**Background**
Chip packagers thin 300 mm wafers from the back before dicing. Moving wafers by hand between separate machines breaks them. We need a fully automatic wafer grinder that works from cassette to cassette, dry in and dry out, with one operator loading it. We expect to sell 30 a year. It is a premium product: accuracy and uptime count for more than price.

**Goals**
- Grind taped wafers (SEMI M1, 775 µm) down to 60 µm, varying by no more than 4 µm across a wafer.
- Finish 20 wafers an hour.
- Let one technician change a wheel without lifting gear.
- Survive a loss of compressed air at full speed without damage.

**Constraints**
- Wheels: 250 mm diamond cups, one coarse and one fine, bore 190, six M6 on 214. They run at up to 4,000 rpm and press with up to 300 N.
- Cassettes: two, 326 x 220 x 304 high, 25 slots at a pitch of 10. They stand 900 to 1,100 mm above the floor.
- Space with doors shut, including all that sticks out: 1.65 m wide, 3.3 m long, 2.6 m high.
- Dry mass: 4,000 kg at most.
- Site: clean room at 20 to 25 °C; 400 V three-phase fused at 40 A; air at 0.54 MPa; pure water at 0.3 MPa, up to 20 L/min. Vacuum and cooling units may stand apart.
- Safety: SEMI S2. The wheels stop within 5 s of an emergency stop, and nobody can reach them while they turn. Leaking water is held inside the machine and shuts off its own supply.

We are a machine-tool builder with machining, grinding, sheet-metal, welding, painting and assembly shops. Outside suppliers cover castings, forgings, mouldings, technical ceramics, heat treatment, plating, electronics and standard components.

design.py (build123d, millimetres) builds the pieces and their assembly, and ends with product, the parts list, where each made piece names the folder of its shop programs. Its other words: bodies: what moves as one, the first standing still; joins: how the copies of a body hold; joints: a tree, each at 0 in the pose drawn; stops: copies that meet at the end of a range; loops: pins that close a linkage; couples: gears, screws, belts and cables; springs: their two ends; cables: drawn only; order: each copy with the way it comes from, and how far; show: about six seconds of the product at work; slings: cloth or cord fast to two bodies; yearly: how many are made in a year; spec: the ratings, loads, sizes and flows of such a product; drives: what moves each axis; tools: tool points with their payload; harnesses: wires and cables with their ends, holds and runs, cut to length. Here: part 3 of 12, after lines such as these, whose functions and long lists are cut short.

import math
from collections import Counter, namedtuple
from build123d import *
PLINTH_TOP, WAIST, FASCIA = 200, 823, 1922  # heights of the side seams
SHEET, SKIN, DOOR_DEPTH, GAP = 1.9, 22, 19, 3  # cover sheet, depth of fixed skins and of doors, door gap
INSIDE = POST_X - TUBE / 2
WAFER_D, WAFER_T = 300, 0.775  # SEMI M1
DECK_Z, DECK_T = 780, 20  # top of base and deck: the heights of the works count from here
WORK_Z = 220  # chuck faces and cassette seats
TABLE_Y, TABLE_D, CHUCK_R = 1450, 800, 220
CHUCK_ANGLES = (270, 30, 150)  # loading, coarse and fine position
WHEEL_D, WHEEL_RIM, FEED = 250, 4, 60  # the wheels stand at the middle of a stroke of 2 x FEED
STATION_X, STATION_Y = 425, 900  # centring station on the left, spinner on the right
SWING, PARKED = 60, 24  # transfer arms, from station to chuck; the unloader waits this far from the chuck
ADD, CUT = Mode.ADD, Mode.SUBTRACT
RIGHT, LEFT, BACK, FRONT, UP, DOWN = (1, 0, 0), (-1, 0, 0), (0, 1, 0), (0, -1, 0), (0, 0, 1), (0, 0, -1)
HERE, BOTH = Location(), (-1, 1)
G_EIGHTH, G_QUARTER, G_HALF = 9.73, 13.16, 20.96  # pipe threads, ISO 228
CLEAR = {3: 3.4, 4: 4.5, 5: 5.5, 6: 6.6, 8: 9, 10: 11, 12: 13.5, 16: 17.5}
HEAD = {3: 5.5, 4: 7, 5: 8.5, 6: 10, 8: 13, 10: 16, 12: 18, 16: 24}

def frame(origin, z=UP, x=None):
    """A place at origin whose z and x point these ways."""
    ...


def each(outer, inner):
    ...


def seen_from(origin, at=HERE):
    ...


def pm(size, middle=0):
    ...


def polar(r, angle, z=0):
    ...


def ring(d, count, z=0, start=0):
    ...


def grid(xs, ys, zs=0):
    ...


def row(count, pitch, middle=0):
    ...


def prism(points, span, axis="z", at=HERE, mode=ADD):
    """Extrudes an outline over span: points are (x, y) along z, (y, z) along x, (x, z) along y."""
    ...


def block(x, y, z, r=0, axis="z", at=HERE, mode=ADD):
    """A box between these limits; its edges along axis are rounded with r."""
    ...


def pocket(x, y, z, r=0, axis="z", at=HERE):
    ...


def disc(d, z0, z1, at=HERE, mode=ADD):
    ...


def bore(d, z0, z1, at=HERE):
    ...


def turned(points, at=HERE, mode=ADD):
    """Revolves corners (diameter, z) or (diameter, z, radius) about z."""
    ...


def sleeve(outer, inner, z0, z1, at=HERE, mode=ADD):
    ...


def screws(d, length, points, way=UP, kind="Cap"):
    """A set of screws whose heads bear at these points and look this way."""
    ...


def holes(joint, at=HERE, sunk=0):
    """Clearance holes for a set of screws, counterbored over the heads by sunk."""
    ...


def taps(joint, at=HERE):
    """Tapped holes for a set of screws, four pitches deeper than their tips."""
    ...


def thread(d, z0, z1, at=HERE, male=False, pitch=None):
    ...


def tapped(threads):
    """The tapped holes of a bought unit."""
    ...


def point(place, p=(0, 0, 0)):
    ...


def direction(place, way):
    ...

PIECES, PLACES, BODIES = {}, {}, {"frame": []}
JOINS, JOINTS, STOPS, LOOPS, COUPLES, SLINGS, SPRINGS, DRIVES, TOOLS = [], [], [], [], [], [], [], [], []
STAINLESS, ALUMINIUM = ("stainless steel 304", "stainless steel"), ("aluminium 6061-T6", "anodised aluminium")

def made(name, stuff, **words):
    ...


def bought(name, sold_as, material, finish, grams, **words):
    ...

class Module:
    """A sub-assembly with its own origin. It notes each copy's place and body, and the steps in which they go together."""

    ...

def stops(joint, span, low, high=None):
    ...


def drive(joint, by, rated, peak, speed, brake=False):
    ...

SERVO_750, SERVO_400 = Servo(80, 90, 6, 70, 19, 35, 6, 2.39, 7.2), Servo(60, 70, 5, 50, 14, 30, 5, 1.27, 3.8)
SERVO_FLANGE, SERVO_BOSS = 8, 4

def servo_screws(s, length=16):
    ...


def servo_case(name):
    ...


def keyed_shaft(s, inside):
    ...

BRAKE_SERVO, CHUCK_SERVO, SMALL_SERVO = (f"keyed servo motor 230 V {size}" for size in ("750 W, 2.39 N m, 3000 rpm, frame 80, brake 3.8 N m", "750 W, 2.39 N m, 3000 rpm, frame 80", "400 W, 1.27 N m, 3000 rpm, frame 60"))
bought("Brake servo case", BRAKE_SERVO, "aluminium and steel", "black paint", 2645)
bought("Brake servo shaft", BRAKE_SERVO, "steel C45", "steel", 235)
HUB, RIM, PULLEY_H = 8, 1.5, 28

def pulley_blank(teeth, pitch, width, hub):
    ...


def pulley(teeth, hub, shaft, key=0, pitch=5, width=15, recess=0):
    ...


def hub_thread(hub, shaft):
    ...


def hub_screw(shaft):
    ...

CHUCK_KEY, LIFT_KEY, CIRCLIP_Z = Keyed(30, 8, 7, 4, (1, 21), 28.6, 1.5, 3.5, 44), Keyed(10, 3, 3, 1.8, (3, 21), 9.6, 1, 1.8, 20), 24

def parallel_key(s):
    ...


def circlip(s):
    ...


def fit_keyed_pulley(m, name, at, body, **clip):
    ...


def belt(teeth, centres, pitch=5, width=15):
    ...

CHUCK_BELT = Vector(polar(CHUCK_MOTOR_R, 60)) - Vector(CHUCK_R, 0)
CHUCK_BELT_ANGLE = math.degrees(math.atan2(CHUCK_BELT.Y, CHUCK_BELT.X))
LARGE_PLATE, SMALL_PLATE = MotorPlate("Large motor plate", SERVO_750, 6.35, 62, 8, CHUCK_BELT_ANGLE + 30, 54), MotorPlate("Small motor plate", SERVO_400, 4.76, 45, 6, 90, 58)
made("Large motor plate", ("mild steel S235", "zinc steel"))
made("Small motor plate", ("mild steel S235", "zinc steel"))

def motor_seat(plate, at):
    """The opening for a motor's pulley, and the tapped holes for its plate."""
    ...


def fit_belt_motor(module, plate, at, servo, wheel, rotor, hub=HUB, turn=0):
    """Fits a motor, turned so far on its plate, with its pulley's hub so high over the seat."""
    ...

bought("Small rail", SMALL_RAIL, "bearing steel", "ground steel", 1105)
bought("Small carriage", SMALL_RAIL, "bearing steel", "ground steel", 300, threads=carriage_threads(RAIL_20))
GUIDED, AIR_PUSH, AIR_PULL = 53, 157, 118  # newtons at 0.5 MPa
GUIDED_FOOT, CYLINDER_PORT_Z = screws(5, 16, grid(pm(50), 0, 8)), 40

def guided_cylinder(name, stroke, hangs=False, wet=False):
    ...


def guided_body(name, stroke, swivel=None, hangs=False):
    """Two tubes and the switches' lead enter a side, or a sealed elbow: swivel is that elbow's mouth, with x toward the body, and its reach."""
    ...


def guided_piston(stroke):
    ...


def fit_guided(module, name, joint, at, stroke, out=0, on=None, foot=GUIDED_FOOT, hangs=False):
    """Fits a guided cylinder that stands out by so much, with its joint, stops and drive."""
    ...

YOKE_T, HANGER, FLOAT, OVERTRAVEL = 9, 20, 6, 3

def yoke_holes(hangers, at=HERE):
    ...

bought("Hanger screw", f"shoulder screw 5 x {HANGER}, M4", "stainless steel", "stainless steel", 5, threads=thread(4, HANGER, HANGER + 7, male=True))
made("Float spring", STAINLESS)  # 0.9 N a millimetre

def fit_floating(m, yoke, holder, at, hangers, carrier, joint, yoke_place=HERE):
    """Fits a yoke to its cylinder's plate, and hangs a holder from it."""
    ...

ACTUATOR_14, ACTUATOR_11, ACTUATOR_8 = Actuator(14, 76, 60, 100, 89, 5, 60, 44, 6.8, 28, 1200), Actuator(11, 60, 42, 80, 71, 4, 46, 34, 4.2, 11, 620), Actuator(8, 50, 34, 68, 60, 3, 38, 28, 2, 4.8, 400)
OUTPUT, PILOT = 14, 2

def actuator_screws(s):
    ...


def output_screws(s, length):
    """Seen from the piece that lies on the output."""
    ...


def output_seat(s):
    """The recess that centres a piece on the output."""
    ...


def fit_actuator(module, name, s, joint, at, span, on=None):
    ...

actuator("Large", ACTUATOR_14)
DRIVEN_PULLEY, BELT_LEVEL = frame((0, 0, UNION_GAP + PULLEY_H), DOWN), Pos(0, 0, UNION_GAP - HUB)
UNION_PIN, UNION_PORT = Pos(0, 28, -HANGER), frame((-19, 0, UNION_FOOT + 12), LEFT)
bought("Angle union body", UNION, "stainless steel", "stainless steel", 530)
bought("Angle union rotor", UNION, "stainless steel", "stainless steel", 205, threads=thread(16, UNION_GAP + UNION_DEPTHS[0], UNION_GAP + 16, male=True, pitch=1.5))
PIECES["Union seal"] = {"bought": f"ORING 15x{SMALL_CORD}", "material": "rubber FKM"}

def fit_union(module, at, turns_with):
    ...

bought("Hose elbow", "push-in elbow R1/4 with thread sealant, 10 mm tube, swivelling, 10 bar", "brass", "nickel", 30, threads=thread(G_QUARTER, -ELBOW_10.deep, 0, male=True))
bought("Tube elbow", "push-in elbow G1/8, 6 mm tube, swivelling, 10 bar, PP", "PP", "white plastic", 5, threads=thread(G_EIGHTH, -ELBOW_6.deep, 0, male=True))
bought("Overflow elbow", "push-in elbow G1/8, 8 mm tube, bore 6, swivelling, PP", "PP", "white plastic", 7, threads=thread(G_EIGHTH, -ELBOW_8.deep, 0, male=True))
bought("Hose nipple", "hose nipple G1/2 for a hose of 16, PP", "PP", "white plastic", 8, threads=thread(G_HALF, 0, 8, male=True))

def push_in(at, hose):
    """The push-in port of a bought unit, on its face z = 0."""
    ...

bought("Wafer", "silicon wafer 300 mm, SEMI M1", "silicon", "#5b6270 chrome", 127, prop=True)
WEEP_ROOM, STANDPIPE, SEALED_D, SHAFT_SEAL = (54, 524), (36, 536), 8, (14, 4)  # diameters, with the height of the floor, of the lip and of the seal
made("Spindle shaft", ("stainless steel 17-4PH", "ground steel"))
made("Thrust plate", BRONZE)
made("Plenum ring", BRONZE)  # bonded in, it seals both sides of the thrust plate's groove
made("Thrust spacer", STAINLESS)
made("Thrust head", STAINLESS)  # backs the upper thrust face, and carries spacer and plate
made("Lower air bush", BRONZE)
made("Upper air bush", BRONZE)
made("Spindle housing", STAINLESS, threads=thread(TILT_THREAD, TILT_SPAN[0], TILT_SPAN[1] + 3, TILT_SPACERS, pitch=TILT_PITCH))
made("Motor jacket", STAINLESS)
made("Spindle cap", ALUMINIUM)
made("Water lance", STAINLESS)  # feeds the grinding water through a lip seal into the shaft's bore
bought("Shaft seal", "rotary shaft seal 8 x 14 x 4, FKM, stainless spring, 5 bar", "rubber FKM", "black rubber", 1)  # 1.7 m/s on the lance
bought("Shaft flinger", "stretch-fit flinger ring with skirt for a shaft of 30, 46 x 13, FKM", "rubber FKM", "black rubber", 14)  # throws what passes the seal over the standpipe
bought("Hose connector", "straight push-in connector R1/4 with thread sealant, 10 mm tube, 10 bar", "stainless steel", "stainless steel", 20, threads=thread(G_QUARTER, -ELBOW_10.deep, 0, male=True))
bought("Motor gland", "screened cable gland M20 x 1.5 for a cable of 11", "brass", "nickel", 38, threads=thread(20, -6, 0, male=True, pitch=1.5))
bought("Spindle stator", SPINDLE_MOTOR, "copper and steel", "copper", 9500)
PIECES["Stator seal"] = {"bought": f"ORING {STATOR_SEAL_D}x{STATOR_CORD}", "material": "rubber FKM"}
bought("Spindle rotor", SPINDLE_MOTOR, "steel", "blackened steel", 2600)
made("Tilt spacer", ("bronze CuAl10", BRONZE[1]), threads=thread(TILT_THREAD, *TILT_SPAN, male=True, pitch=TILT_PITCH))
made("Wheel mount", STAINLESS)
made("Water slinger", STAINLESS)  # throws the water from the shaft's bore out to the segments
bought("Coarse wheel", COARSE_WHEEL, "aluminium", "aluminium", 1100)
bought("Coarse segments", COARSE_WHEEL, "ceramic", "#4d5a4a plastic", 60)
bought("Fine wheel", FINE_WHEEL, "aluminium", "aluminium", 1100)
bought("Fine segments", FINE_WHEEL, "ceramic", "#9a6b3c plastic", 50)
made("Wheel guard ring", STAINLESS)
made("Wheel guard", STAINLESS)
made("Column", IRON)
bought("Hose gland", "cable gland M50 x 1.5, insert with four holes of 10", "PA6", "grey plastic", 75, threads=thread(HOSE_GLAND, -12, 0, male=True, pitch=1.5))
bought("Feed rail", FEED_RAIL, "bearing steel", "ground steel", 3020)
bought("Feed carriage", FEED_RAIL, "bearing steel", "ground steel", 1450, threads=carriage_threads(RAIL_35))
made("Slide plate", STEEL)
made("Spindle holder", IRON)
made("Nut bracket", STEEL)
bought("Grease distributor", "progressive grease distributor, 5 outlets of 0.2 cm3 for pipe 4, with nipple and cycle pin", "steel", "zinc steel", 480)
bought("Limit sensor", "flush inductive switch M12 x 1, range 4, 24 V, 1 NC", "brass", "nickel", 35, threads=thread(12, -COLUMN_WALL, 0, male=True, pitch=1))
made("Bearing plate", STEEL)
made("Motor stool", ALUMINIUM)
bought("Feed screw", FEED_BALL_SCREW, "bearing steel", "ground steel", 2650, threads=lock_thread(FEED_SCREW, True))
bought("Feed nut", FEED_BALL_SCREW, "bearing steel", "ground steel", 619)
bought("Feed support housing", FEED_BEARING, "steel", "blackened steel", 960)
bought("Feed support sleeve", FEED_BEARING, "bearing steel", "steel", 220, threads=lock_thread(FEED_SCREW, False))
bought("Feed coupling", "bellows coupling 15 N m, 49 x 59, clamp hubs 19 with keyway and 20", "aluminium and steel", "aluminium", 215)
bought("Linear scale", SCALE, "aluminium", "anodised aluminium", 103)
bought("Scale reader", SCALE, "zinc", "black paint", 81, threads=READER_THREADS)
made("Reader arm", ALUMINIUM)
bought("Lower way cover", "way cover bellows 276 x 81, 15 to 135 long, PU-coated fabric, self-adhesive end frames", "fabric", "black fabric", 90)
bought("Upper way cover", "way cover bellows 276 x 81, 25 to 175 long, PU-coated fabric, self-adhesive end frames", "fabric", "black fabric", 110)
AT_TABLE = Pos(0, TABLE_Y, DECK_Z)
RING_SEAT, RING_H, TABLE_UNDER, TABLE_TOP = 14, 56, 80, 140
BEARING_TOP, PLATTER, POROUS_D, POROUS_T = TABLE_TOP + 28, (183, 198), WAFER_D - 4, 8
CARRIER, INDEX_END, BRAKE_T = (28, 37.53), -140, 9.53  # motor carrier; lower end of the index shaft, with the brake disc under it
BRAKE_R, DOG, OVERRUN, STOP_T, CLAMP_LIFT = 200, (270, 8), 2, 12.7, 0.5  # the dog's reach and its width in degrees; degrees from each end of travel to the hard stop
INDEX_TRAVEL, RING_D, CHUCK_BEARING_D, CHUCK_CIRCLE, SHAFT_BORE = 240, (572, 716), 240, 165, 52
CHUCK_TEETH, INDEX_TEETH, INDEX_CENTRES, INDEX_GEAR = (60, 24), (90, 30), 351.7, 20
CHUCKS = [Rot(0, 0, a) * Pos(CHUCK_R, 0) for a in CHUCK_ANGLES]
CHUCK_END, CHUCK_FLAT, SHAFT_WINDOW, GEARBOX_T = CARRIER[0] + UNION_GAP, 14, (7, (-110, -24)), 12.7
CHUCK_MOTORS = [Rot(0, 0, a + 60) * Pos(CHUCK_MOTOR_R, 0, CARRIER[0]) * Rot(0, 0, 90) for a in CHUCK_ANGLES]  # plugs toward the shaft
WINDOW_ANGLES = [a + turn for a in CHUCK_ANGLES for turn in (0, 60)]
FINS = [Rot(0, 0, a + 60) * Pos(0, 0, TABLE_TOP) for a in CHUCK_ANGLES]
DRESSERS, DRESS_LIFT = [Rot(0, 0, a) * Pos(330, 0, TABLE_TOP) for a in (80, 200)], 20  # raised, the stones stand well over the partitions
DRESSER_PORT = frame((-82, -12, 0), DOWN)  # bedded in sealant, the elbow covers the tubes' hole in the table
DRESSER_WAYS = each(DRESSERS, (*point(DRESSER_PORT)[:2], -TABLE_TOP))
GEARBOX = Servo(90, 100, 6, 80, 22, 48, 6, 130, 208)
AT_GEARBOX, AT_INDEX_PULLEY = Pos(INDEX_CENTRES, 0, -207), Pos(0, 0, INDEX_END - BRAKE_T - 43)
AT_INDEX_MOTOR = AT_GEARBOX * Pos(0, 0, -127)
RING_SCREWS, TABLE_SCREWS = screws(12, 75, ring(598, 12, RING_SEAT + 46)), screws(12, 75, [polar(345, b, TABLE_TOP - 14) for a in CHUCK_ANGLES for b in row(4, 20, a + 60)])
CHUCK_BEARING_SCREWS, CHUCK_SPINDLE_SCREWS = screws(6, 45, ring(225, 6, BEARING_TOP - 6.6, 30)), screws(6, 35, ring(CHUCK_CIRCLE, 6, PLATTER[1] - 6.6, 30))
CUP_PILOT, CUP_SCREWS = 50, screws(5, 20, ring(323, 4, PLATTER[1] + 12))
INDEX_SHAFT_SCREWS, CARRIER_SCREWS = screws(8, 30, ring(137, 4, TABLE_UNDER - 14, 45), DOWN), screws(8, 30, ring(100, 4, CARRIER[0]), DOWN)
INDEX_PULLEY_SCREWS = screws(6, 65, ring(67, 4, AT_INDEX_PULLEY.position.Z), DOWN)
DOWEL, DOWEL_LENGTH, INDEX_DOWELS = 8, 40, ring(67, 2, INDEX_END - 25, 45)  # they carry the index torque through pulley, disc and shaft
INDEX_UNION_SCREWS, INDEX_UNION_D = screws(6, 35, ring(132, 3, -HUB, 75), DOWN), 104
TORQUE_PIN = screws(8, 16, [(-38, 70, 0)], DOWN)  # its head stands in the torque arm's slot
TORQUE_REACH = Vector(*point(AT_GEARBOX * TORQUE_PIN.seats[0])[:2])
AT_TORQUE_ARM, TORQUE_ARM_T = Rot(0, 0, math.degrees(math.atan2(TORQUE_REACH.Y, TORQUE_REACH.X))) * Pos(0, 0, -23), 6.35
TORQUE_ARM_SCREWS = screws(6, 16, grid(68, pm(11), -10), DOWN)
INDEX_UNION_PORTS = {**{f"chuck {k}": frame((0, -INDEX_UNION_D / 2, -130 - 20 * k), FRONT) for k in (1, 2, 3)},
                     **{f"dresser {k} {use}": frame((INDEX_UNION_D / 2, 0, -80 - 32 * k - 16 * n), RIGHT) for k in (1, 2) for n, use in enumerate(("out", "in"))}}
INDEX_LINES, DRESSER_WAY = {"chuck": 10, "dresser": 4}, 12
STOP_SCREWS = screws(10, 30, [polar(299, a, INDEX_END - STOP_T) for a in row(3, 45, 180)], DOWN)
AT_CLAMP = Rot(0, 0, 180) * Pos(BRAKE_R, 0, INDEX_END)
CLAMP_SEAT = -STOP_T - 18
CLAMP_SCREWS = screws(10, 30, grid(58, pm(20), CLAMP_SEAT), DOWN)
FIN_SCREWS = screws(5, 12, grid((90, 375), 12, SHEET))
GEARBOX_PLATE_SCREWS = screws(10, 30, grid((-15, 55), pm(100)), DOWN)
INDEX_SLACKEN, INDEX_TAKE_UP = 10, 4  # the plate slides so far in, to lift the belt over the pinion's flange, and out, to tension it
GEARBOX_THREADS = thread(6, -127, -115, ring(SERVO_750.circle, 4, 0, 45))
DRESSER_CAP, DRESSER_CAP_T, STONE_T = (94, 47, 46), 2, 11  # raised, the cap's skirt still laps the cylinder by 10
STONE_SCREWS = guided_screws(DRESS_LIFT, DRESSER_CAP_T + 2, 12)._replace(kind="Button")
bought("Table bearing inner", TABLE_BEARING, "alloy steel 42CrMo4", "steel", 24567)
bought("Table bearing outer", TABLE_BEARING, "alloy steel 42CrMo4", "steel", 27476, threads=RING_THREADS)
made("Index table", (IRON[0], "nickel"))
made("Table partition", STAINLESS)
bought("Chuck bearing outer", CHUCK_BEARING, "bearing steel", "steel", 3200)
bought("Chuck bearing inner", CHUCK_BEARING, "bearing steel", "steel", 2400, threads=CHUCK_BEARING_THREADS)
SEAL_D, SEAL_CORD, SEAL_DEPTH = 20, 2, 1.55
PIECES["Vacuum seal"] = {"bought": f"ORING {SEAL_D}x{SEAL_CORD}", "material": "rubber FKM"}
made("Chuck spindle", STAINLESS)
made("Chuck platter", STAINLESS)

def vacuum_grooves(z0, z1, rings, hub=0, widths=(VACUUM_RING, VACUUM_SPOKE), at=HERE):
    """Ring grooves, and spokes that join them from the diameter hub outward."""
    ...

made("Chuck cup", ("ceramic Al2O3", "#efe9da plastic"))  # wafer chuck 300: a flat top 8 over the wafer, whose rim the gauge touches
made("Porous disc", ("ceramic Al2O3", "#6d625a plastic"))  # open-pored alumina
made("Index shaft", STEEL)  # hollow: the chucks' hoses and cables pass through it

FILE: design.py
def make_index_shaft():
    with BuildPart() as p:
        turned([(SHAFT_BORE, INDEX_END), (80, INDEX_END), (82, INDEX_END + 1), (82, CARRIER[1]), (120, CARRIER[1]), (120, TABLE_UNDER - 14, 2), (152, TABLE_UNDER - 14),
                (152, TABLE_UNDER - 1), (150, TABLE_UNDER), (SHAFT_BORE + 2, TABLE_UNDER), (SHAFT_BORE, TABLE_UNDER - 1)])
        pocket((0, 50), pm(SHAFT_WINDOW[0]), SHAFT_WINDOW[1], SHAFT_WINDOW[0], "x", [Rot(0, 0, a) for a in WINDOW_ANGLES])  # a window for each chuck and each motor
        holes(INDEX_SHAFT_SCREWS)
        taps(CARRIER_SCREWS)
        taps(INDEX_PULLEY_SCREWS)
        bore(DOWEL, 0, DOWEL_LENGTH + 3, INDEX_DOWELS)
    return p.part


made("Brake disc", STAINLESS)  # its dog meets the stop plate if the table overruns
def make_brake_disc():
    span = (INDEX_END - BRAKE_T, INDEX_END)
    with BuildPart() as p:
        disc(2 * BRAKE_R, *span)
        prism([(*polar(r, side * DOG[1] / 2 - INDEX_TRAVEL / 2)[:2], 3) for r, side in ((150, -1), (DOG[0], -1), (DOG[0], 1), (150, 1))], span)
        bore(SHAFT_BORE - 2, *span)
        holes(INDEX_PULLEY_SCREWS)
        bore(DOWEL, 0, DOWEL_LENGTH, INDEX_DOWELS)
    return p.part


PIECES["Index dowel"] = {"bought": f"ISO2338 {DOWEL}x{DOWEL_LENGTH}"}
def make_index_dowel():
    with BuildPart() as p:
        disc(DOWEL, 0, DOWEL_LENGTH)
    return p.part


# It hangs under the index pulley, and its origin is the pulley's.
INDEX_UNION = "rotary union with slip ring: 3 passages of 8 for vacuum and water, 4 of 4 for air; 12 rings 230 V 10 A, 3 encoder and 4 switch circuits"
bought("Index union rotor", INDEX_UNION, "stainless steel", "stainless steel", 3200)
def make_index_union_rotor():
    with BuildPart() as p:
        turned([(0, 0), (100.1, 0), (100.1, HUB), (150, HUB), (150, -HUB), (96, -HUB), (96, -16), (70, -16), (70, -30), (84, -30), (84, -100), (0, -100)])
        sleeve(80, 54, -7, 0, mode=CUT)  # clears the heads of the pulley's screws
        holes(INDEX_UNION_SCREWS)
        for use, port in PORTS["Index union rotor"].items():
            if port.by == "fitting":
                bore(0.7 * INDEX_LINES[use.split()[0]], -10, 0, port.at)
    return p.part


bought("Index union body", INDEX_UNION, "aluminium", "anodised aluminium", 3400)
def make_index_union_body():
    with BuildPart() as p:
        disc(INDEX_UNION_D, -225, -18)
        block((45, 78), pm(20), (-10, 0), 3, at=AT_TORQUE_ARM)
        bore(70.1, -30, -18)
        bore(84.1, -100.05, -29.95)
        for use, port in INDEX_UNION_PORTS.items():
            push_in(port, INDEX_LINES[use.split()[0]])
        holes(TORQUE_ARM_SCREWS, AT_TORQUE_ARM)
        sockets("Index union body")
    return p.part


made("Torque arm", ("mild steel S235", "zinc steel"))  # keeps the union's body from turning, and leaves it free to float
def make_torque_arm():
    reach, slot = TORQUE_REACH.length, HEAD[TORQUE_PIN.d] / 2 + 0.25
    with BuildPart() as p:
        block((56, reach + 20), pm(20), (0, TORQUE_ARM_T), 5)
        pocket(pm(12, reach), pm(slot), (0, TORQUE_ARM_T), slot)
        taps(TORQUE_ARM_SCREWS)
    return p.part


made("Stop plate", ("mild steel S235", "zinc steel"))
def make_stop_plate():
    half, span = (360 - INDEX_TRAVEL - DOG[1]) / 2 - OVERRUN, (INDEX_END - STOP_T, INDEX_END)
    with BuildPart() as p:
        sleeve(640, 2 * BRAKE_R + 72, *span)
        prism([(0, 0), *[polar(500, a)[:2] for a in row(3, half, 180)]], span, mode=Mode.INTERSECT)
        holes(STOP_SCREWS)
        taps(CLAMP_SCREWS, AT_CLAMP)
    return p.part


INDEX_CLAMP = "floating disc brake caliper with air cylinder, spring-applied 2.5 kN, released at 0.45 MPa, with return springs and reed switch"
CLAMP_STROKE, CLAMP_PINS = 2.5, grid(20, pm(48))  # two gaps of CLAMP_LIFT close; the rest of the stroke is for wear
CLAMP_PORTS = [frame((-14, y, -75), DOWN) for y in pm(15)]
bought("Clamp bracket", INDEX_CLAMP, "steel", "blackened steel", 600)
def make_clamp_bracket():
    with BuildPart() as p:
        block((8, 72), pm(58), (CLAMP_SEAT, -STOP_T), 5)
        pocket((8, 33), pm(36), (CLAMP_SEAT, -STOP_T))
        turned([(0, 0), (10, 0), (10, -32), (14, -32), (14, -36), (0, -36)], each((0, 0, CLAMP_SEAT), CLAMP_PINS))
        holes(CLAMP_SCREWS)
    return p.part


bought("Clamp caliper", INDEX_CLAMP, "steel", "blackened steel", 2500)
def make_clamp_caliper():
    with BuildPart() as p:
        block((-28, 32), pm(35), (CLAMP_SEAT, 22), 5)
        block((8, 32), pm(58), (CLAMP_SEAT - 30, CLAMP_SEAT), 5)  # ears that slide on the bracket's pins
        disc(100, -75, CLAMP_SEAT, (-14, 0))  # spring and air chamber
        pocket((-30, 3), pm(40), (-BRAKE_T - 3, CLAMP_LIFT))
        bore(24.1, -50, -BRAKE_T, (-14, 0))
        bore(90.1, -58 - CLAMP_LIFT, CLAMP_STROKE - CLAMP_LIFT - 50, (-14, 0))
        bore(10.1, CLAMP_SEAT - 30, CLAMP_SEAT, CLAMP_PINS)
        push_in(CLAMP_PORTS[0], 6)
        sockets("Clamp caliper")
    return p.part


bought("Clamp piston", INDEX_CLAMP, "steel", "steel", 500)
def make_clamp_piston():
    with BuildPart() as p:
        disc(90, -58, -50, (-14, 0))
        disc(24, -50, -BRAKE_T, (-14, 0))
    return p.part


made("Motor carrier", ("mild steel S235", "zinc steel"))
def make_motor_carrier():
    with BuildPart() as p:
        sleeve(530, 82.4, *CARRIER)
        motor_seat(LARGE_PLATE, CHUCK_MOTORS)
        pocket((110, 240), pm(30), CARRIER, 25, at=[Rot(0, 0, a + 30) for a in CHUCK_ANGLES])  # hand holes under the belts
        bore(30, *CARRIER, CHUCKS)
        bore(DRESSER_WAY, *CARRIER, DRESSER_WAYS)
        holes(CARRIER_SCREWS)
        bore(4, HANGER, HANGER + 10, each(CHUCKS, Pos(0, 0, CARRIER[0]) * UNION_PIN))  # M4
    return p.part

bought("Chuck servo case", CHUCK_SERVO, "aluminium and steel", "black paint", 2165)
def make_chuck_servo_case():
    return servo_case("Chuck")


bought("Chuck servo shaft", CHUCK_SERVO, "steel C45", "steel", 235)
def make_chuck_servo_shaft():
    return keyed_shaft(SERVO_750, 70)


bought("Chuck pulley", "timing pulley HTD 5M, 60 teeth, 15 mm belt, bore 30, keyway, counterbored", "aluminium", "aluminium", 350, threads=hub_thread(50, CHUCK_KEY.shaft))
def make_chuck_pulley():
    return pulley(CHUCK_TEETH[0], 50, CHUCK_KEY.shaft, CHUCK_KEY.wide, recess=CHUCK_KEY.recess)


bought("Chuck key", "parallel key DIN 6885 A 8 x 7 x 20", "stainless steel", "stainless steel", 8)  # 33 MPa on the pulley at 18 N m
def make_chuck_key():
    return parallel_key(CHUCK_KEY)


bought("Chuck circlip", "external circlip DIN 471, 30 x 1.5", "stainless steel", "stainless steel", 3.3)
def make_chuck_circlip():
    return circlip(CHUCK_KEY)


bought("Chuck motor pulley", "timing pulley HTD 5M, 24 teeth, 15 mm belt, bore 19, keyway", "steel", "steel", 150, threads=hub_thread(32, 19))
def make_chuck_motor_pulley():
    return pulley(CHUCK_TEETH[1], 32, SERVO_750.shaft, SERVO_750.key)


bought("Chuck belt", "timing belt round-tooth 5 mm, 15 wide, endless, 635 long", "rubber", "black rubber", 32, flexible=True)
def make_chuck_belt():
    return belt(CHUCK_TEETH, CHUCK_BELT.length)


bought("Index pulley", "timing pulley HTD 8M, 90 teeth, 30 mm belt, bore 52, drilled, reamed and tapped to order", "aluminium", "aluminium", 3600, threads=thread(6, -2 * HUB, -2 * HUB - 24, INDEX_UNION_SCREWS.seats))
def make_index_pulley():
    with BuildPart() as p:
        pulley_blank(INDEX_TEETH[0], 8, 30, 100)
        bore(SHAFT_BORE, 0, 60)
        holes(INDEX_PULLEY_SCREWS, seen_from(AT_INDEX_PULLEY))
        bore(DOWEL, -2, DOWEL_LENGTH, seen_from(AT_INDEX_PULLEY, INDEX_DOWELS))
        tapped(PIECES["Index pulley"]["threads"])
    return p.part


bought("Index pinion", "timing pulley HTD 8M, 30 teeth, 30 mm belt, bore 22, keyway", "steel", "steel", 1050, threads=hub_thread(40, 22))
def make_index_pinion():
    return pulley(INDEX_TEETH[1], 40, GEARBOX.shaft, GEARBOX.key, 8, 30)


bought("Index belt", "timing belt round-tooth 8 mm, 30 wide, endless, 1200 long", "rubber", "black rubber", 172, flexible=True)
def make_index_belt():
    return belt(INDEX_TEETH, INDEX_CENTRES, 8, 30)


INDEX_GEARBOX = "two-stage planetary gearbox 20:1, frame 90, 130 N m, clamp hub 19"
bought("Gearbox housing", INDEX_GEARBOX, "steel", "grey paint", 3608, threads=GEARBOX_THREADS)
def make_gearbox_housing():
    with BuildPart() as p:
        disc(86, -127, 0)
        block(pm(45), pm(45), (-SERVO_FLANGE, 0), 5)
        block(pm(45), pm(45), (-127, -100), 5)
        disc(GEARBOX.spigot, 0, 10)
        bore(GEARBOX.shaft + 0.2, -70, 10)
        bore(36.2, -127, -60)
        bore(SERVO_750.spigot, -127, -123)
        holes(servo_screws(GEARBOX))
        tapped(GEARBOX_THREADS)
    return p.part


bought("Gearbox output", INDEX_GEARBOX, "steel", "steel", 300)
def make_gearbox_output():
    with BuildPart() as p:
        add(keyed_shaft(GEARBOX, 60))
        bore(12.1, -60, -39)
    return p.part


bought("Gearbox input", INDEX_GEARBOX, "steel", "steel", 230)
def make_gearbox_input():
    with BuildPart() as p:
        disc(36, -122, -63)
        disc(12, -63, -42)  # sun pinion
        bore(SERVO_750.shaft, -122, -88)
        pocket(pm(3), (0, 12.3), (-122, -88))
    return p.part


made("Gearbox plate", ("mild steel S235", "zinc steel"))
def make_gearbox_plate():
    with BuildPart() as p:
        block((-55, 80), pm(120), (0, GEARBOX_T), 10)
        bore(GEARBOX.spigot + 0.4, 0, 13)
        taps(servo_screws(GEARBOX, 25))
        taps(TORQUE_PIN)
        pocket((-INDEX_TAKE_UP - CLEAR[10] / 2, INDEX_SLACKEN + CLEAR[10] / 2), pm(CLEAR[10] / 2), (-13, 0), CLEAR[10] / 2, at=GEARBOX_PLATE_SCREWS.seats)  # slots to tension the belt
    return p.part


guided_cylinder("Dresser", DRESS_LIFT, wet=True)
def make_dresser_cylinder():
    return guided_body("Dresser", DRESS_LIFT, (DRESSER_PORT, 40))


def make_dresser_piston():
    return guided_piston(DRESS_LIFT)


made("Dresser cap", STAINLESS)  # covers rods, guides and switches; the stone is bedded on it in sealant
def make_dresser_cap():
    (long, wide, skirt), seat, wall = DRESSER_CAP, DRESS_LIFT + GUIDED, 2.5
    with BuildPart() as p:
        block(pm(long / 2), pm(wide / 2), (seat - skirt, seat + DRESSER_CAP_T), 8.5 + wall)
        pocket(pm(long / 2 - wall), pm(wide / 2 - wall), (seat - skirt, seat), 8.5)
        holes(STONE_SCREWS)
    return p.part


bought("Dressing stone", f"dressing stone 56 x {STONE_T}, alumina on a steel back, two holes", "ceramic", "#c98f8a plastic", 100)
def make_dressing_stone():
    with BuildPart() as p:
        disc(56, 0, STONE_T, (0, 0, DRESS_LIFT + GUIDED + DRESSER_CAP_T))
        holes(STONE_SCREWS)
        bore(10.5, 0, STONE_T, STONE_SCREWS.seats)
    return p.part


def build_table():
    """The table with its three chuck spindles and their drives, ready to be lowered onto its bearing."""
    m = Module("table", AT_TABLE, "index")
    carrier = Module("chuck drives", AT_TABLE, "index")
    m.joint("index", "hinge", (0, 0, RING_SEAT + RING_H / 2), (0, INDEX_TRAVEL), "frame")
    m.put("Index table")
    shaft = m.put("Index shaft", way=DOWN)
    m.screw(INDEX_SHAFT_SCREWS)
    carrier.put("Motor carrier")
    under, wheels = Pos(0, 0, CARRIER[0]), []
    for k, (chuck, seat) in enumerate(zip(CHUCKS, CHUCK_MOTORS), 1):
        turns, rotor = f"chuck {k}", f"chuck motor {k}"
        m.unit(chuck, [("Chuck bearing outer", None), ("Chuck bearing inner", turns)])
        m.screw(CHUCK_BEARING_SCREWS, chuck)
        m.put("Chuck spindle", chuck, travel=150, body=turns)
        m.put("Vacuum seal", chuck * Pos(0, 0, PLATTER[0] - SEAL_DEPTH / 2), body=turns)
        m.put("Chuck platter", chuck, body=turns)
        m.screw(CHUCK_SPINDLE_SCREWS, chuck, turns)
        large = fit_keyed_pulley(m, "Chuck", chuck * under * DRIVEN_PULLEY, turns, way=DOWN, snap=f"Chuck spindle-{k}")
        m.screw(hub_screw(2 * CHUCK_FLAT), chuck * under * DRIVEN_PULLEY, turns, then=[direction(chuck, (35, 0, 0)), (0, 0, -250)])
        motor, small = fit_belt_motor(carrier, LARGE_PLATE, seat, "Chuck servo", "Chuck motor pulley", rotor)
        wheels.append([small, large])
        m.joint(turns, "hinge", chuck * Pos(0, 0, TABLE_TOP))
        m.joint(rotor, "hinge", seat)
        ratio = CHUCK_TEETH[0] / CHUCK_TEETH[1]
        drive(turns, motor, SERVO_750.torque * ratio, SERVO_750.peak * ratio, 600 * 6)
    m.take(carrier, DOWN, 240)
    m.screw(CARRIER_SCREWS)
    for k, chuck in enumerate(CHUCKS, 1):
        band = m.put("Chuck belt", chuck * under * BELT_LEVEL * Rot(0, 0, CHUCK_BELT_ANGLE), "threaded")
        COUPLES.append({"follows": f"chuck motor {k}", "drive": f"chuck {k}", "between": wheels[k - 1], "belt": band})
        fit_union(m, chuck * under, f"chuck {k}")
    m.put("Index dowel", INDEX_DOWELS, DOWN, press=shaft)
    m.put("Brake disc", way=DOWN)
    m.put("Index pulley", AT_INDEX_PULLEY, DOWN)
    m.screw(INDEX_PULLEY_SCREWS)
    return m


def fit_index_clamp(base):
    """The hard stop, with the caliper that holds the table while it grinds. It stands released."""
    m, name, floats, axis = Module("index stop", base.at), "index clamp", "clamp float", AT_CLAMP * Pos(-14, 0, -50)
    m.put("Stop plate")
    bracket, caliper, piston = m.unit(AT_CLAMP, [("Clamp bracket", None), ("Clamp caliper", floats), ("Clamp piston", name, (0, 0, -CLAMP_LIFT))], DOWN)
    m.screw(CLAMP_SCREWS, AT_CLAMP)
    base.take(m, [(-32, 0, 0), (0, 0, -520)])
    base.screw(STOP_SCREWS)
    m.joint(floats, "slide", axis, (-CLAMP_LIFT, 0), holds_by=[bracket, caliper])
    stops(floats, (-CLAMP_LIFT, 0), (caliper, "Brake disc-1"), (caliper, bracket))
    m.joint(name, "slide", axis, (0, CLAMP_STROKE), floats)
    stops(name, (0, CLAMP_STROKE), (caliper, piston))
    drive(name, (caliper, piston), 2500, 2500, 10)


def fit_table(m):
    """Bearing, table, chucks, partitions, dressers and index drive, on the base."""
    m.unit(HERE, [("Table bearing inner", None), ("Table bearing outer", "index")], travel=350)
    m.screw(RING_SCREWS)
    m.take(build_table(), UP, 560)
    m.screw(TABLE_SCREWS, body="index")
    m.put("Table partition", FINS, body="index")
    m.screw(FIN_SCREWS, FINS, "index")
    for k, chuck in enumerate(CHUCKS, 1):
        turns = f"chuck {k}"
        m.put("Vacuum seal", chuck * Pos(0, 0, PLATTER[1] - 5 - SEAL_DEPTH / 2), body=turns)
        cup = m.put("Chuck cup", chuck, body=turns)
        face = m.put("Porous disc", chuck * Pos(0, 0, WORK_Z), body=turns, glue=cup)
        m.screw(CUP_SCREWS, chuck, turns)
        if k > 1:
            m.put("Wafer", chuck * Pos(0, 0, WORK_Z), body=turns, rests=face)  # held by vacuum
        TOOLS.append({"on": face, "at": point(m.at * chuck, (0, 0, WORK_Z)), "payload_kg": 0.5})
    for k, at in enumerate(DRESSERS, 1):
        fit_guided(m, "Dresser", f"dresser {k}", at, DRESS_LIFT, on="index")
        m.put("Dresser cap", at, body=f"dresser {k}")
        m.put("Dressing stone", at, body=f"dresser {k}")
        m.screw(STONE_SCREWS, at, f"dresser {k}")
    fit_index_clamp(m)
    g = Module("index drive", m.at)
    g.put("Gearbox plate", AT_GEARBOX)
    g.screw(TORQUE_PIN, AT_GEARBOX)
    _, output, clamp = g.unit(AT_GEARBOX, [("Gearbox housing", None), ("Gearbox output", "index pinion"), ("Gearbox input", "index motor")], DOWN)
    g.screw(servo_screws(GEARBOX, 25), AT_GEARBOX, singly=True)
    motor = g.unit(AT_INDEX_MOTOR, [("Brake servo case", None), ("Brake servo shaft", "index motor")], DOWN)
    g.screw(servo_screws(SERVO_750), AT_INDEX_MOTOR)
    JOINS.append([clamp, motor[1], "clamp"])
    pinion = g.put("Index pinion", AT_INDEX_PULLEY * Pos(INDEX_CENTRES, 0), body="index pinion")
    g.screw(hub_screw(GEARBOX.shaft), AT_INDEX_PULLEY * Pos(INDEX_CENTRES, 0), "index pinion")
    m.take(g, DOWN, 420)
    m.screw(GEARBOX_PLATE_SCREWS, AT_GEARBOX)
    band = m.put("Index belt", AT_INDEX_PULLEY, "threaded")
    union = Module("index union", m.at * AT_INDEX_PULLEY)
    union.unit(HERE, [("Index union body", None), ("Index union rotor", "index")])
    union.put("Torque arm", AT_TORQUE_ARM, tuple(direction(AT_TORQUE_ARM, RIGHT)))
    union.screw(TORQUE_ARM_SCREWS, AT_TORQUE_ARM)
    m.take(union, DOWN, 420)
    m.screw(INDEX_UNION_SCREWS, AT_INDEX_PULLEY, "index")
    m.joint("index pinion", "hinge", AT_GEARBOX)
    m.joint("index motor", "hinge", AT_INDEX_MOTOR)
    COUPLES.append({"follows": "index pinion", "drive": "index", "between": [pinion, "Index pulley-1"], "belt": band})
    COUPLES.append({"follows": "index motor", "drive": "index pinion", "ratio": INDEX_GEAR, "between": [clamp, output], "unit": True})
    ratio = 0.9 * INDEX_GEAR * INDEX_TEETH[0] / INDEX_TEETH[1]
    drive("index", motor, SERVO_750.torque * ratio, 2 * SERVO_750.torque * ratio, 120, brake=True)


# ============================================================ transfer arms
# Origin: on the pivot, in the top of the base; the arm points along x.
LOAD_SPOT, STATION_SPOT = Vector(0, -CHUCK_R), Vector(STATION_X, STATION_Y - TABLE_Y)  # seen from the table's axis
PIVOT = LOAD_SPOT + (STATION_SPOT - LOAD_SPOT).rotate(Axis.Z, SWING)  # pivot, chuck and station form an equilateral triangle
ARM = (STATION_SPOT - LOAD_SPOT).length
TO_STATION = math.degrees(math.atan2(STATION_SPOT.Y - PIVOT.Y, STATION_SPOT.X - PIVOT.X))
LOADER, UNLOADER = Pos(-PIVOT.X, PIVOT.Y), Pos(PIVOT.X, PIVOT.Y)
PAD_LIFT, PAD_D, PAD_T, PAD_FLOOR, PAD_HUB, PAD_RINGS = 50, 290, 18, 14, 56, (120, 230)
PAD_HANGERS, PAD_RIM = ring(148, 3, 0, 30), PAD_T - 0.3  # the metal stands back from the ceramic face
PAD_PORT, POST_PILOT = frame((0, PAD_RINGS[0] / 2, 0), DOWN), 40
PAD_Z = WORK_Z + PAD_LIFT - OVERTRAVEL
ARM_Z = PAD_Z + PAD_T + HANGER + PAD_LIFT + GUIDED
ARM_POST_SCREWS = screws(8, 30, ring(80, 3, 15, 90))
AT_PAD_CYLINDER = frame((ARM, 0, 0), DOWN)
ARM_T, ARM_TIES = 25, (220, ARM - 150)  # its tubes are tied down here


made("Arm post", ALUMINIUM)
def make_arm_post():
    top, seat = ARM_Z - OUTPUT, ACTUATOR_14.body + 0.1
    with BuildPart() as p:
        turned([(30, -5), (POST_PILOT - 2, -5), (POST_PILOT - 0.05, -4), (POST_PILOT - 0.05, 0), (100, 0), (100, 15), (45, 15, 2), (45, top - 95), (100, top - 70), (100, top),
                (seat + 2, top), (seat, top - 1), (seat, top - 62), (30, top - 62)])
        holes(ARM_POST_SCREWS)
        taps(actuator_screws(ACTUATOR_14), (0, 0, top))
    return p.part


made("Transfer arm", ALUMINIUM)
def make_transfer_arm():
    with BuildPart() as p:
        prism([(-40, -40, 30), (ARM + 64, -20, 10), (ARM + 64, 20, 10), (-40, 40, 30)], (-PILOT, ARM_T))
        prism([(50, -28, 9), (ARM - 70, -16, 9), (ARM - 70, 16, 9), (50, 28, 9)], (-PILOT, ARM_T - 5), mode=CUT)
        output_seat(ACTUATOR_14)
        pocket(pm(58.1), pm(40), (0, PILOT), at=AT_PAD_CYLINDER)  # seat of the cylinder's foot
        bore(ACTUATOR_14.size, 0, ARM_T)
        bore(4, 0, ARM_T, grid(ARM_TIES, pm(10)))
        holes(output_screws(ACTUATOR_14, 20), sunk=15)
        taps(GUIDED_FOOT, AT_PAD_CYLINDER)
    return p.part


guided_cylinder("Pad", PAD_LIFT, hangs=True)
def make_pad_cylinder():
    return guided_body("Pad", PAD_LIFT, hangs=True)


def make_pad_piston():
    return guided_piston(PAD_LIFT)


made("Pad yoke", ALUMINIUM)
def make_pad_yoke():
    with BuildPart() as p:
        prism([(x, y, 9) for x, y, _ in ring(184, 3, 0, 30)], (0, YOKE_T))
        yoke_holes(PAD_HANGERS)
    return p.part


made("Pad holder", ALUMINIUM)  # its face looks along +z
def make_pad_holder():
    with BuildPart() as p:
        turned([(0, 0), (160, 0), (PAD_D, 10), (PAD_D, PAD_RIM), (PAD_D - 9.9, PAD_RIM), (PAD_D - 9.9, PAD_FLOOR), (PAD_HUB - 0.1, PAD_FLOOR), (PAD_HUB - 0.1, PAD_RIM), (0, PAD_RIM)])
        vacuum_grooves(PAD_FLOOR - 2, PAD_FLOOR, PAD_RINGS, PAD_RINGS[0])
        bore(G_EIGHTH, -PAD_FLOOR, 0, PAD_PORT)
        bore(4, 0, 8.5, PAD_HANGERS)  # M4
    return p.part


made("Pad disc", ("ceramic Al2O3", "#6d625a plastic"))  # open-pored alumina
def make_pad_disc():
    with BuildPart() as p:
        sleeve(PAD_D - 10, PAD_HUB, PAD_FLOOR, PAD_T)
    return p.part


def fit_transfer_arm(base, name, at, heading, span):
    base.put("Arm post", at, travel=400)
    for seat in ARM_POST_SCREWS.seats:
        base.screw(ARM_POST_SCREWS._replace(seats=[seat]), at, then=[(0, math.copysign(40, seat.position.Y), 0), (0, 0, 500)])
    swing, lift = f"{name} swing", f"{name} lift"
    fit_actuator(base, "Large", ACTUATOR_14, (swing, heading), at * Pos(0, 0, ARM_Z - OUTPUT), span)
    root = at * Pos(0, 0, ARM_Z) * Rot(0, 0, heading)
    m, yoke = Module(f"{name} arm", base.at * root, swing), AT_PAD_CYLINDER * Pos(0, 0, PAD_LIFT + GUIDED)
    pad, floats = yoke * Pos(0, 0, HANGER), f"{name} float"
    m.put("Transfer arm")
    fit_guided(m, "Pad", lift, AT_PAD_CYLINDER, PAD_LIFT, hangs=True)
    holder = fit_floating(m, "Pad yoke", "Pad holder", yoke, PAD_HANGERS, lift, floats)
    m.put("Tube elbow", pad * PAD_PORT, UP, 10, floats)
    face = m.put("Pad disc", pad, DOWN, body=floats, glue=holder)
    base.take(m, UP, 150)
    base.screw(output_screws(ACTUATOR_14, 20), root, swing)
    TOOLS.append({"on": face, "at": point(m.at * pad, (0, 0, PAD_T)), "payload_kg": 0.3})


# ============================================================ thickness gauges and brush
GAUGE_X, GAUGE_Z, GAUGE_OFFSET, PROBE_LIFT = 385, 250, 90, 8
GRIND_SPOT = Vector(polar(CHUCK_R, CHUCK_ANGLES[1]))
GAUGE_POSTS = grid(pm(GAUGE_X), GRIND_SPOT.Y + GAUGE_OFFSET)
PROBES = [GRIND_SPOT.X + r - GAUGE_X for r in (WAFER_D / 2 - 15, WAFER_D / 2 + 2)]  # on the wafer and on the chuck's rim
POST_D, POST_FLATS, STUD, STUD_LENGTH = 30, 24, 16, 24
SCREW_SEAL_T, POST_SEAL_T = 1, 1.5  # bonded seals close the holes in the pan's floor
STUD_THREAD = thread(STUD, -STUD_LENGTH, -4, male=True)
GAUGE_SCREWS, GAUGE_ARM_SCREWS = screws(5, 55, grid(0, pm(15), 42)), screws(8, 30, grid(0, GAUGE_OFFSET))  # the arm swivels to set the probes
BRUSH_D, BRUSH_CORE, BRUSH_SQUEEZE, BRUSH_HALF, BRUSH_FLOOR, TROUGH_END = 40, 16, 1.5, 180, -29, -190
BRUSH_FLAT, BRUSH_JOURNAL, BRUSH_PIN, BRUSH_PIN_THREAD, BRUSH_PIN_HEAD, BRUSH_PIN_FLATS = 2.5, 6, 8, (-19, -3), 12.7, 10
AT_BRUSH = Pos(168, -437.5, PAD_Z + BRUSH_SQUEEZE - BRUSH_D / 2) * Rot(0, 0, 30)  # the raised unloader draws the whole wafer over it
AT_BRUSH_PIN = frame((TROUGH_END, 0, 0), LEFT)
BRUSH_POSTS = [AT_BRUSH * Pos(x, 0, -AT_BRUSH.position.Z) for x in (50, 150)]
TROUGH_SCREWS, BRUSH_WEEP = screws(5, 12, grid((50, 150), 0, BRUSH_FLOOR + 3 + SCREW_SEAL_T), kind="Button"), 3
SEAL_DRAIN_D = 20
SEAL_DRAIN = (BRUSH_HALF + SEAL_DRAIN_D / 2 - BRUSH_WEEP, 0, -5)
AT_BRUSH_MOTOR = frame((BRUSH_HALF, 0, 0), LEFT)
BRUSH_MOTOR_SCREWS = screws(3, 12, grid(pm(21), 0, -5), DOWN)
TROUGH_PORTS = [frame((-140, 0, BRUSH_FLOOR), DOWN, (1, -1, 0)), frame((TROUGH_END, 10, -15), LEFT, DOWN)]  # inlet and overflow: at 0.3 L/min the water stands 6 below the motor's shaft


def studded_post(height):
    """A post that screws into the base, with two flats for the spanner."""
    turned([(0, -STUD_LENGTH), (STUD - 3, -STUD_LENGTH), (STUD, 1.5 - STUD_LENGTH), (STUD, -4), (STUD - 3, -4), (STUD - 3, 0), (POST_D, 0), (POST_D, height - 0.5), (POST_D - 1, height), (0, height)])
    pocket(pm(3), pm(POST_D / 2), (height - 14, height), at=grid(pm(POST_FLATS / 2 + 3), 0))


made("Gauge post", STAINLESS, threads=STUD_THREAD)
def make_gauge_post():
    with BuildPart() as p:
        studded_post(GAUGE_Z - 10 - SHEET - POST_SEAL_T)
        taps(GAUGE_ARM_SCREWS, (0, -GAUGE_OFFSET, GAUGE_Z - SHEET - POST_SEAL_T))
    return p.part


made("Gauge arm", STAINLESS)
def make_gauge_arm():
    with BuildPart() as p:
        block(pm(16), (-25, GAUGE_OFFSET + 16), (-10, 0), 5)
        holes(GAUGE_ARM_SCREWS)
        taps(GAUGE_SCREWS)
    return p.part


GAUGE = "two-point contact thickness gauge, 0 to 1.2 mm, 0.1 micron, with air lift actuator"
bought("Gauge head", GAUGE, "stainless steel", "stainless steel", 900)
def make_gauge_head():
    with BuildPart() as p:
        block((-72, 22), pm(30), (0, 42), 6)
        pocket((PROBES[0] - 5.1, PROBES[1] + 5.1), pm(5.1), (16 - PROBE_LIFT, 24))
        bore(6.1, 0, 16, grid(PROBES, 0))
        holes(GAUGE_SCREWS)
        bore(2.5, -6, 0, PORTS["Gauge head"]["air"].at)
    return p.part


bought("Gauge probes", GAUGE, "tungsten carbide", "steel", 30)
def make_gauge_probes():
    with BuildPart() as p:
        block((PROBES[0] - 5, PROBES[1] + 5), pm(5), (16, 24))
        for x, lands in zip(PROBES, (WORK_Z + WAFER_T, WORK_Z)):
            tip = lands + PROBE_LIFT - GAUGE_Z
            turned([(0, tip), (1.5, tip), (6, tip + 8), (6, 16), (0, 16)], (x, 0))
    return p.part


made("Brush post", STAINLESS, threads=STUD_THREAD)
def make_brush_post():
    with BuildPart() as p:
        studded_post(AT_BRUSH.position.Z + BRUSH_FLOOR)
        taps(TROUGH_SCREWS, seen_from(BRUSH_POSTS[0], AT_BRUSH))
    return p.part


made("Brush trough", ("acetal (POM)", "white plastic"))
def make_brush_trough():
    with BuildPart() as p:
        block((TROUGH_END, BRUSH_HALF), pm(26), (BRUSH_FLOOR, 12))
        pocket(pm(BRUSH_HALF - 10), pm(22), (BRUSH_FLOOR + 7, 12), 6.5)
        bore(SHAFT_SEAL[0], 0, 12, AT_BRUSH_MOTOR)  # H8
        bore(SEAL_DRAIN_D, BRUSH_FLOOR, 0, SEAL_DRAIN)  # drains the gap between seal and motor
        bore(BRUSH_PIN, -21, 0, AT_BRUSH_PIN)
        bore(G_EIGHTH, -21, 0, TROUGH_PORTS)
        holes(TROUGH_SCREWS)
        bore(11, -SCREW_SEAL_T, 5, TROUGH_SCREWS.seats)
        taps(BRUSH_MOTOR_SCREWS, AT_BRUSH_MOTOR)
    return p.part


BRUSH = "PVA sponge brush roller 40 x 330 on a PP core, D-bore 6"
bought("Brush sponge", BRUSH, "foam", "#e9e2b8 plastic", 120)

def make_brush_sponge():
    with BuildPart() as p:
        sleeve(BRUSH_D, BRUSH_CORE, 15, 2 * BRUSH_HALF - 15)
    return p.part


bought("Brush roller", BRUSH, "PP", "white plastic", 70)
def make_brush_roller():
    with BuildPart() as p:
        disc(BRUSH_CORE, 10.5, 2 * BRUSH_HALF - 10.5)
        bore(5.92, 0, 30)  # pushed onto the motor's shaft, whose flat drives it
        block((BRUSH_FLAT, 4), pm(3), (10.5, 30))
        bore(BRUSH_JOURNAL, 2 * BRUSH_HALF - 32, 2 * BRUSH_HALF)
    return p.part


made("Brush pin", STAINLESS, threads=thread(BRUSH_PIN, *BRUSH_PIN_THREAD, male=True))  # screws out for a change of rollers
def make_brush_pin():
    journal, (start, end) = BRUSH_JOURNAL - 0.2, BRUSH_PIN_THREAD
    with BuildPart() as p:
        turned([(0, -29), (journal - 1, -29), (journal, -28.5), (journal, start - 1), (BRUSH_PIN, start), (BRUSH_PIN, end), (BRUSH_PIN - 2, end), (BRUSH_PIN - 2, 0), (BRUSH_PIN_HEAD, 0), (BRUSH_PIN_HEAD, 13.5), (BRUSH_PIN_HEAD - 1, 14), (0, 14)])
        pocket(pm(1), pm(6), (10, 14), at=grid(pm(BRUSH_PIN_FLATS / 2 + 1), 0))
    return p.part


BRUSH_MOTOR = "planetary gear motor 32, 24 V 12 W, 200 rpm, 0.4 N m"
bought("Brush motor case", BRUSH_MOTOR, "steel", "steel", 260)
def make_brush_motor_case():
    with BuildPart() as p:
        disc(32, -80, 0)
        block(pm(26), pm(12), (-5, 0), 4)
        bore(SEALED_D + 0.1, -21, 0)
        holes(BRUSH_MOTOR_SCREWS)
    return p.part


bought("Brush motor shaft", BRUSH_MOTOR, "steel", "steel", 12)
def make_brush_motor_shaft():
    with BuildPart() as p:
        turned([(0, -20), (SEALED_D, -20), (SEALED_D, 8), (BRUSH_JOURNAL, 10), (BRUSH_JOURNAL, 28), (0, 28)])
        pocket((BRUSH_FLAT, 4), pm(3), (10, 28))
    return p.part


def fit_gauges(m):
    for name, side in (("fine gauge", -1), ("coarse gauge", 1)):
        arm = Pos(side * GAUGE_X, GRIND_SPOT.Y, GAUGE_Z)
        foot, head = arm * Pos(0, GAUGE_OFFSET, SHEET + POST_SEAL_T - GAUGE_Z), arm * Rot(0, 0, 90 - 90 * side)
        m.put("Post seal", foot, travel=350)
        m.put("Gauge post", foot, travel=350)
        m.put("Gauge arm", arm)
        m.screw(GAUGE_ARM_SCREWS, arm)
        pair = m.unit(head, [("Gauge head", None), ("Gauge probes", name)])
        m.screw(GAUGE_SCREWS, arm)
        m.joint(name, "slide", head * frame((PROBES[0], 0, 0), DOWN), (0, PROBE_LIFT))
        stops(name, (0, PROBE_LIFT), pair)
        drive(name, pair, 2, 4, 20)


def fit_brush(m):
    m.put("Brush post", BRUSH_POSTS)
    trough = Module("trough", m.at * AT_BRUSH)
    trough.put("Shaft seal", AT_BRUSH_MOTOR * Pos(0, 0, BRUSH_WEEP), RIGHT, 20, press=trough.put("Brush trough"))
    for piece, port in zip(("Tube elbow", "Overflow elbow"), TROUGH_PORTS):
        trough.put(piece, port, tuple(direction(port, UP)), 15)
    m.take(trough, UP, 100)
    m.put("Small screw seal", each(AT_BRUSH, TROUGH_SCREWS.seats))
    m.screw(TROUGH_SCREWS, AT_BRUSH)
    seat, along = AT_BRUSH * AT_BRUSH_MOTOR, Vector(direction(AT_BRUSH, RIGHT))
    roller, _ = m.unit(seat, [("Brush roller", "brush"), ("Brush sponge", "brush")])
    m.put("Brush pin", AT_BRUSH * AT_BRUSH_PIN, tuple(-along), 36)
    motor = m.unit(seat, [("Brush motor case", None), ("Brush motor shaft", "brush")], tuple(along), 35)
    m.screw(BRUSH_MOTOR_SCREWS, seat)
    JOINS.append([motor[1], roller, "press"])
    m.joint("brush", "hinge", seat)
    drive("brush", motor, 0.4, 1, 200 * 6)


# ============================================================ base, drain pan and splash chamber
BASE_HALF, BASE_Y, BASE_DECK, BASE_WALL, RIB = 575, (-445, 745), 45, 28, 24
SEAT_T, BEARERS = 25.4, (1130, 2070)  # seats on the plinth; y of the cross members that carry them
BASE_FOOT = PLINTH_TOP + SEAT_T - DECK_Z
HEADS = {name: Pos(side * GRIND_SPOT.X, GRIND_SPOT.Y + (WHEEL_D - WHEEL_RIM) / 2) for name, side in (("coarse", 1), ("fine", -1))}  # each rim crosses its chuck's axis
PAN, PAN_BACK, PAN_RIM, HOOD_Z, LIP = 425, 428, WORK_Z + 10, 338, 20
PAN_CORNER, PAN_NOSE = -PAN * math.tan(math.radians(30)), PAN * math.tan(math.radians(15))
DRAIN, DRAIN_D, EXHAUST, EXHAUST_D = (-350, 350), 50.8, (378, 290), 76.2
STUB, PIPE_WALL, DRAIN_WAY, GAUGE_WAY, DRAIN_LENGTH = 40, 2, 65, GAUGE_Z + 21, 90
GAUGE_LINES = 37  # from the gauge's lead to its tube
GAUGE_WAYS = [frame((0, y, GAUGE_WAY), RIGHT) for y in row(2, GAUGE_LINES)]
HOOD_SPLIT = HEADS["fine"].position.Y
BASE_SCREWS = screws(16, 60, grid(pm(598), [y - TABLE_Y for y in BEARERS], BASE_FOOT + 40))
PAN_SCREWS = screws(6, 16, grid(pm(385), (-180, 400), SHEET + SCREW_SEAL_T))
FRONT_RIM, BAFFLE_GAP = PAD_Z - 8, 3  # the raised pads pass over the pan's front; fixed walls stand so far from the table
BAFFLES = [Rot(0, 0, a) for a in (210, 330)]
HATCH_X, HATCH_LAP, HATCH_KNOB = (28, 400), 16, (320, 0)
HATCH_SCREWS = [screws(4, 10, grid(s * (HATCH_X[1] + HATCH_LAP / 2), (-150, 150), 2 * SHEET), kind="Button") for s in BOTH]
KNOB_SCREW = screws(6, 14, [(0, 0, -SHEET)], DOWN)
HOOD_SCREWS = screws(4, 10, grid(pm(PAN + 11), row(4, 200, (PAN_CORNER + PAN_BACK) / 2), HOOD_Z + SHEET) + grid(0, PAN_BACK + 12, HOOD_Z + SHEET), kind="Button")
CHAMBER_SIDES = [Pos(side * PAN, (PAN_CORNER + PAN_BACK) / 2) * Rot(0, 0, 90 - 90 * side) for side in BOTH]
LEDGE_SCREWS = screws(8, 30, grid((-230, -110, 230), BASE_Y[0] - 20, -9))
AT_AIR_UNIT, AIR_UNIT_SCREWS = frame((-245, BASE_Y[0], -260), FRONT), screws(8, 16, grid(pm(62), 85, 5))
AIR_INLET, AIR_DRAIN = frame((-77, 0, 45), LEFT), frame((-38, -147, 50), FRONT)
AIR_OUTLETS = [frame((77, 12, 72), RIGHT), frame((77, -12, 72), RIGHT), frame((40, 30, 45), BACK)]  # to the spindles' receiver, the chuck valves and the valve terminal
# The lines of the three chucks and of the unloader's pad come through the base's front wall, the spinner's from the right; each falls into a separator ahead of its valves.
AT_CHUCK_VALVES, CHUCK_VALVE_SCREWS = frame((-30, BASE_Y[0], -410), FRONT), screws(8, 16, [(-120, -45, 5), (225, -45, 5)])
SEPARATORS_X, VALVES_END = row(5, 60, 60), 210
CHUCK_INLETS, SPINNER_INLET = [frame((x, 0, 10), DOWN) for x in SEPARATORS_X[:4]], frame((VALVES_END, 0, 48), RIGHT)
CHUCK_SUPPLY = {"air": frame((-25, 30, 72), BACK), "water": frame((-85, 30, 30), BACK), "vacuum": frame((-145, -16, 75), LEFT), "drain": frame((-145, -16, 25), LEFT)}
MANIFOLD, MANIFOLD_AXIS, VALVE_PITCH, WATER_WAYS, PORT_DEPTH = (230, 40, 55), -18, 35, (16, 11.5), 16
AT_MANIFOLD, MANIFOLD_SCREWS = Pos(170, BASE_Y[0] - MANIFOLD[1] / 2, -315), screws(8, 50, grid(pm(2 * VALVE_PITCH), -MANIFOLD[1] / 2, -43), FRONT)
WATER_INLET, END_PORT = (frame((s * MANIFOLD[0] / 2, 0, MANIFOLD_AXIS), (s, 0, 0), FRONT) for s in (1, -1))
TOP_PORTS = [frame((x, 0, 0), UP, FRONT) for x in row(5, -VALVE_PITCH, VALVE_PITCH / 2)]
LARGE_PORTS, SMALL_PORTS = [*TOP_PORTS[3:], END_PORT], TOP_PORTS[:3]  # two wheels and backflush; cleaner, spinner and brush
TRAY_Y, TRAY_HALF, TRAY_W, TRAY_H, TRAY_LIP, TRAY_LEVELS = 1185, 1015, 46, 72, 20, (284, 1660)  # cable trays: low on the base, high on the cover frame
TRAYS = [Pos(s * x, TRAY_Y, z) * Rot(0, 0, 90 - 90 * s * way) for x, z, way in zip((BASE_HALF, INSIDE), TRAY_LEVELS, (1, -1)) for s in BOTH]
TRAY_SCREWS = [screws(5, 12, grid(SHEET, (-125 * s, 785 * s), TRAY_H + 10), RIGHT) for s in BOTH]
TRAY_TIES, TIE_SLOT = row(23, 90), (8, 3, 6)  # a tie passes two slots: their length, their width, and how far each lies off the bundle's middle
# Three bridges carry lines across from tray to tray: one before the base, two through its hand holes.
BRIDGES_Y, BRIDGE_TOP, BRIDGE_LANES, BRIDGE_TIES = (835, 1310, 1700), TRAY_LEVELS[0] + TRAY_H + 22, pm(14), row(11, 100)
CABLE_BRIDGE_SCREWS = [screws(5, 12, [(s * (BASE_HALF + SHEET), 0, -12)], (s, 0, 0), "Button") for s in BOTH]
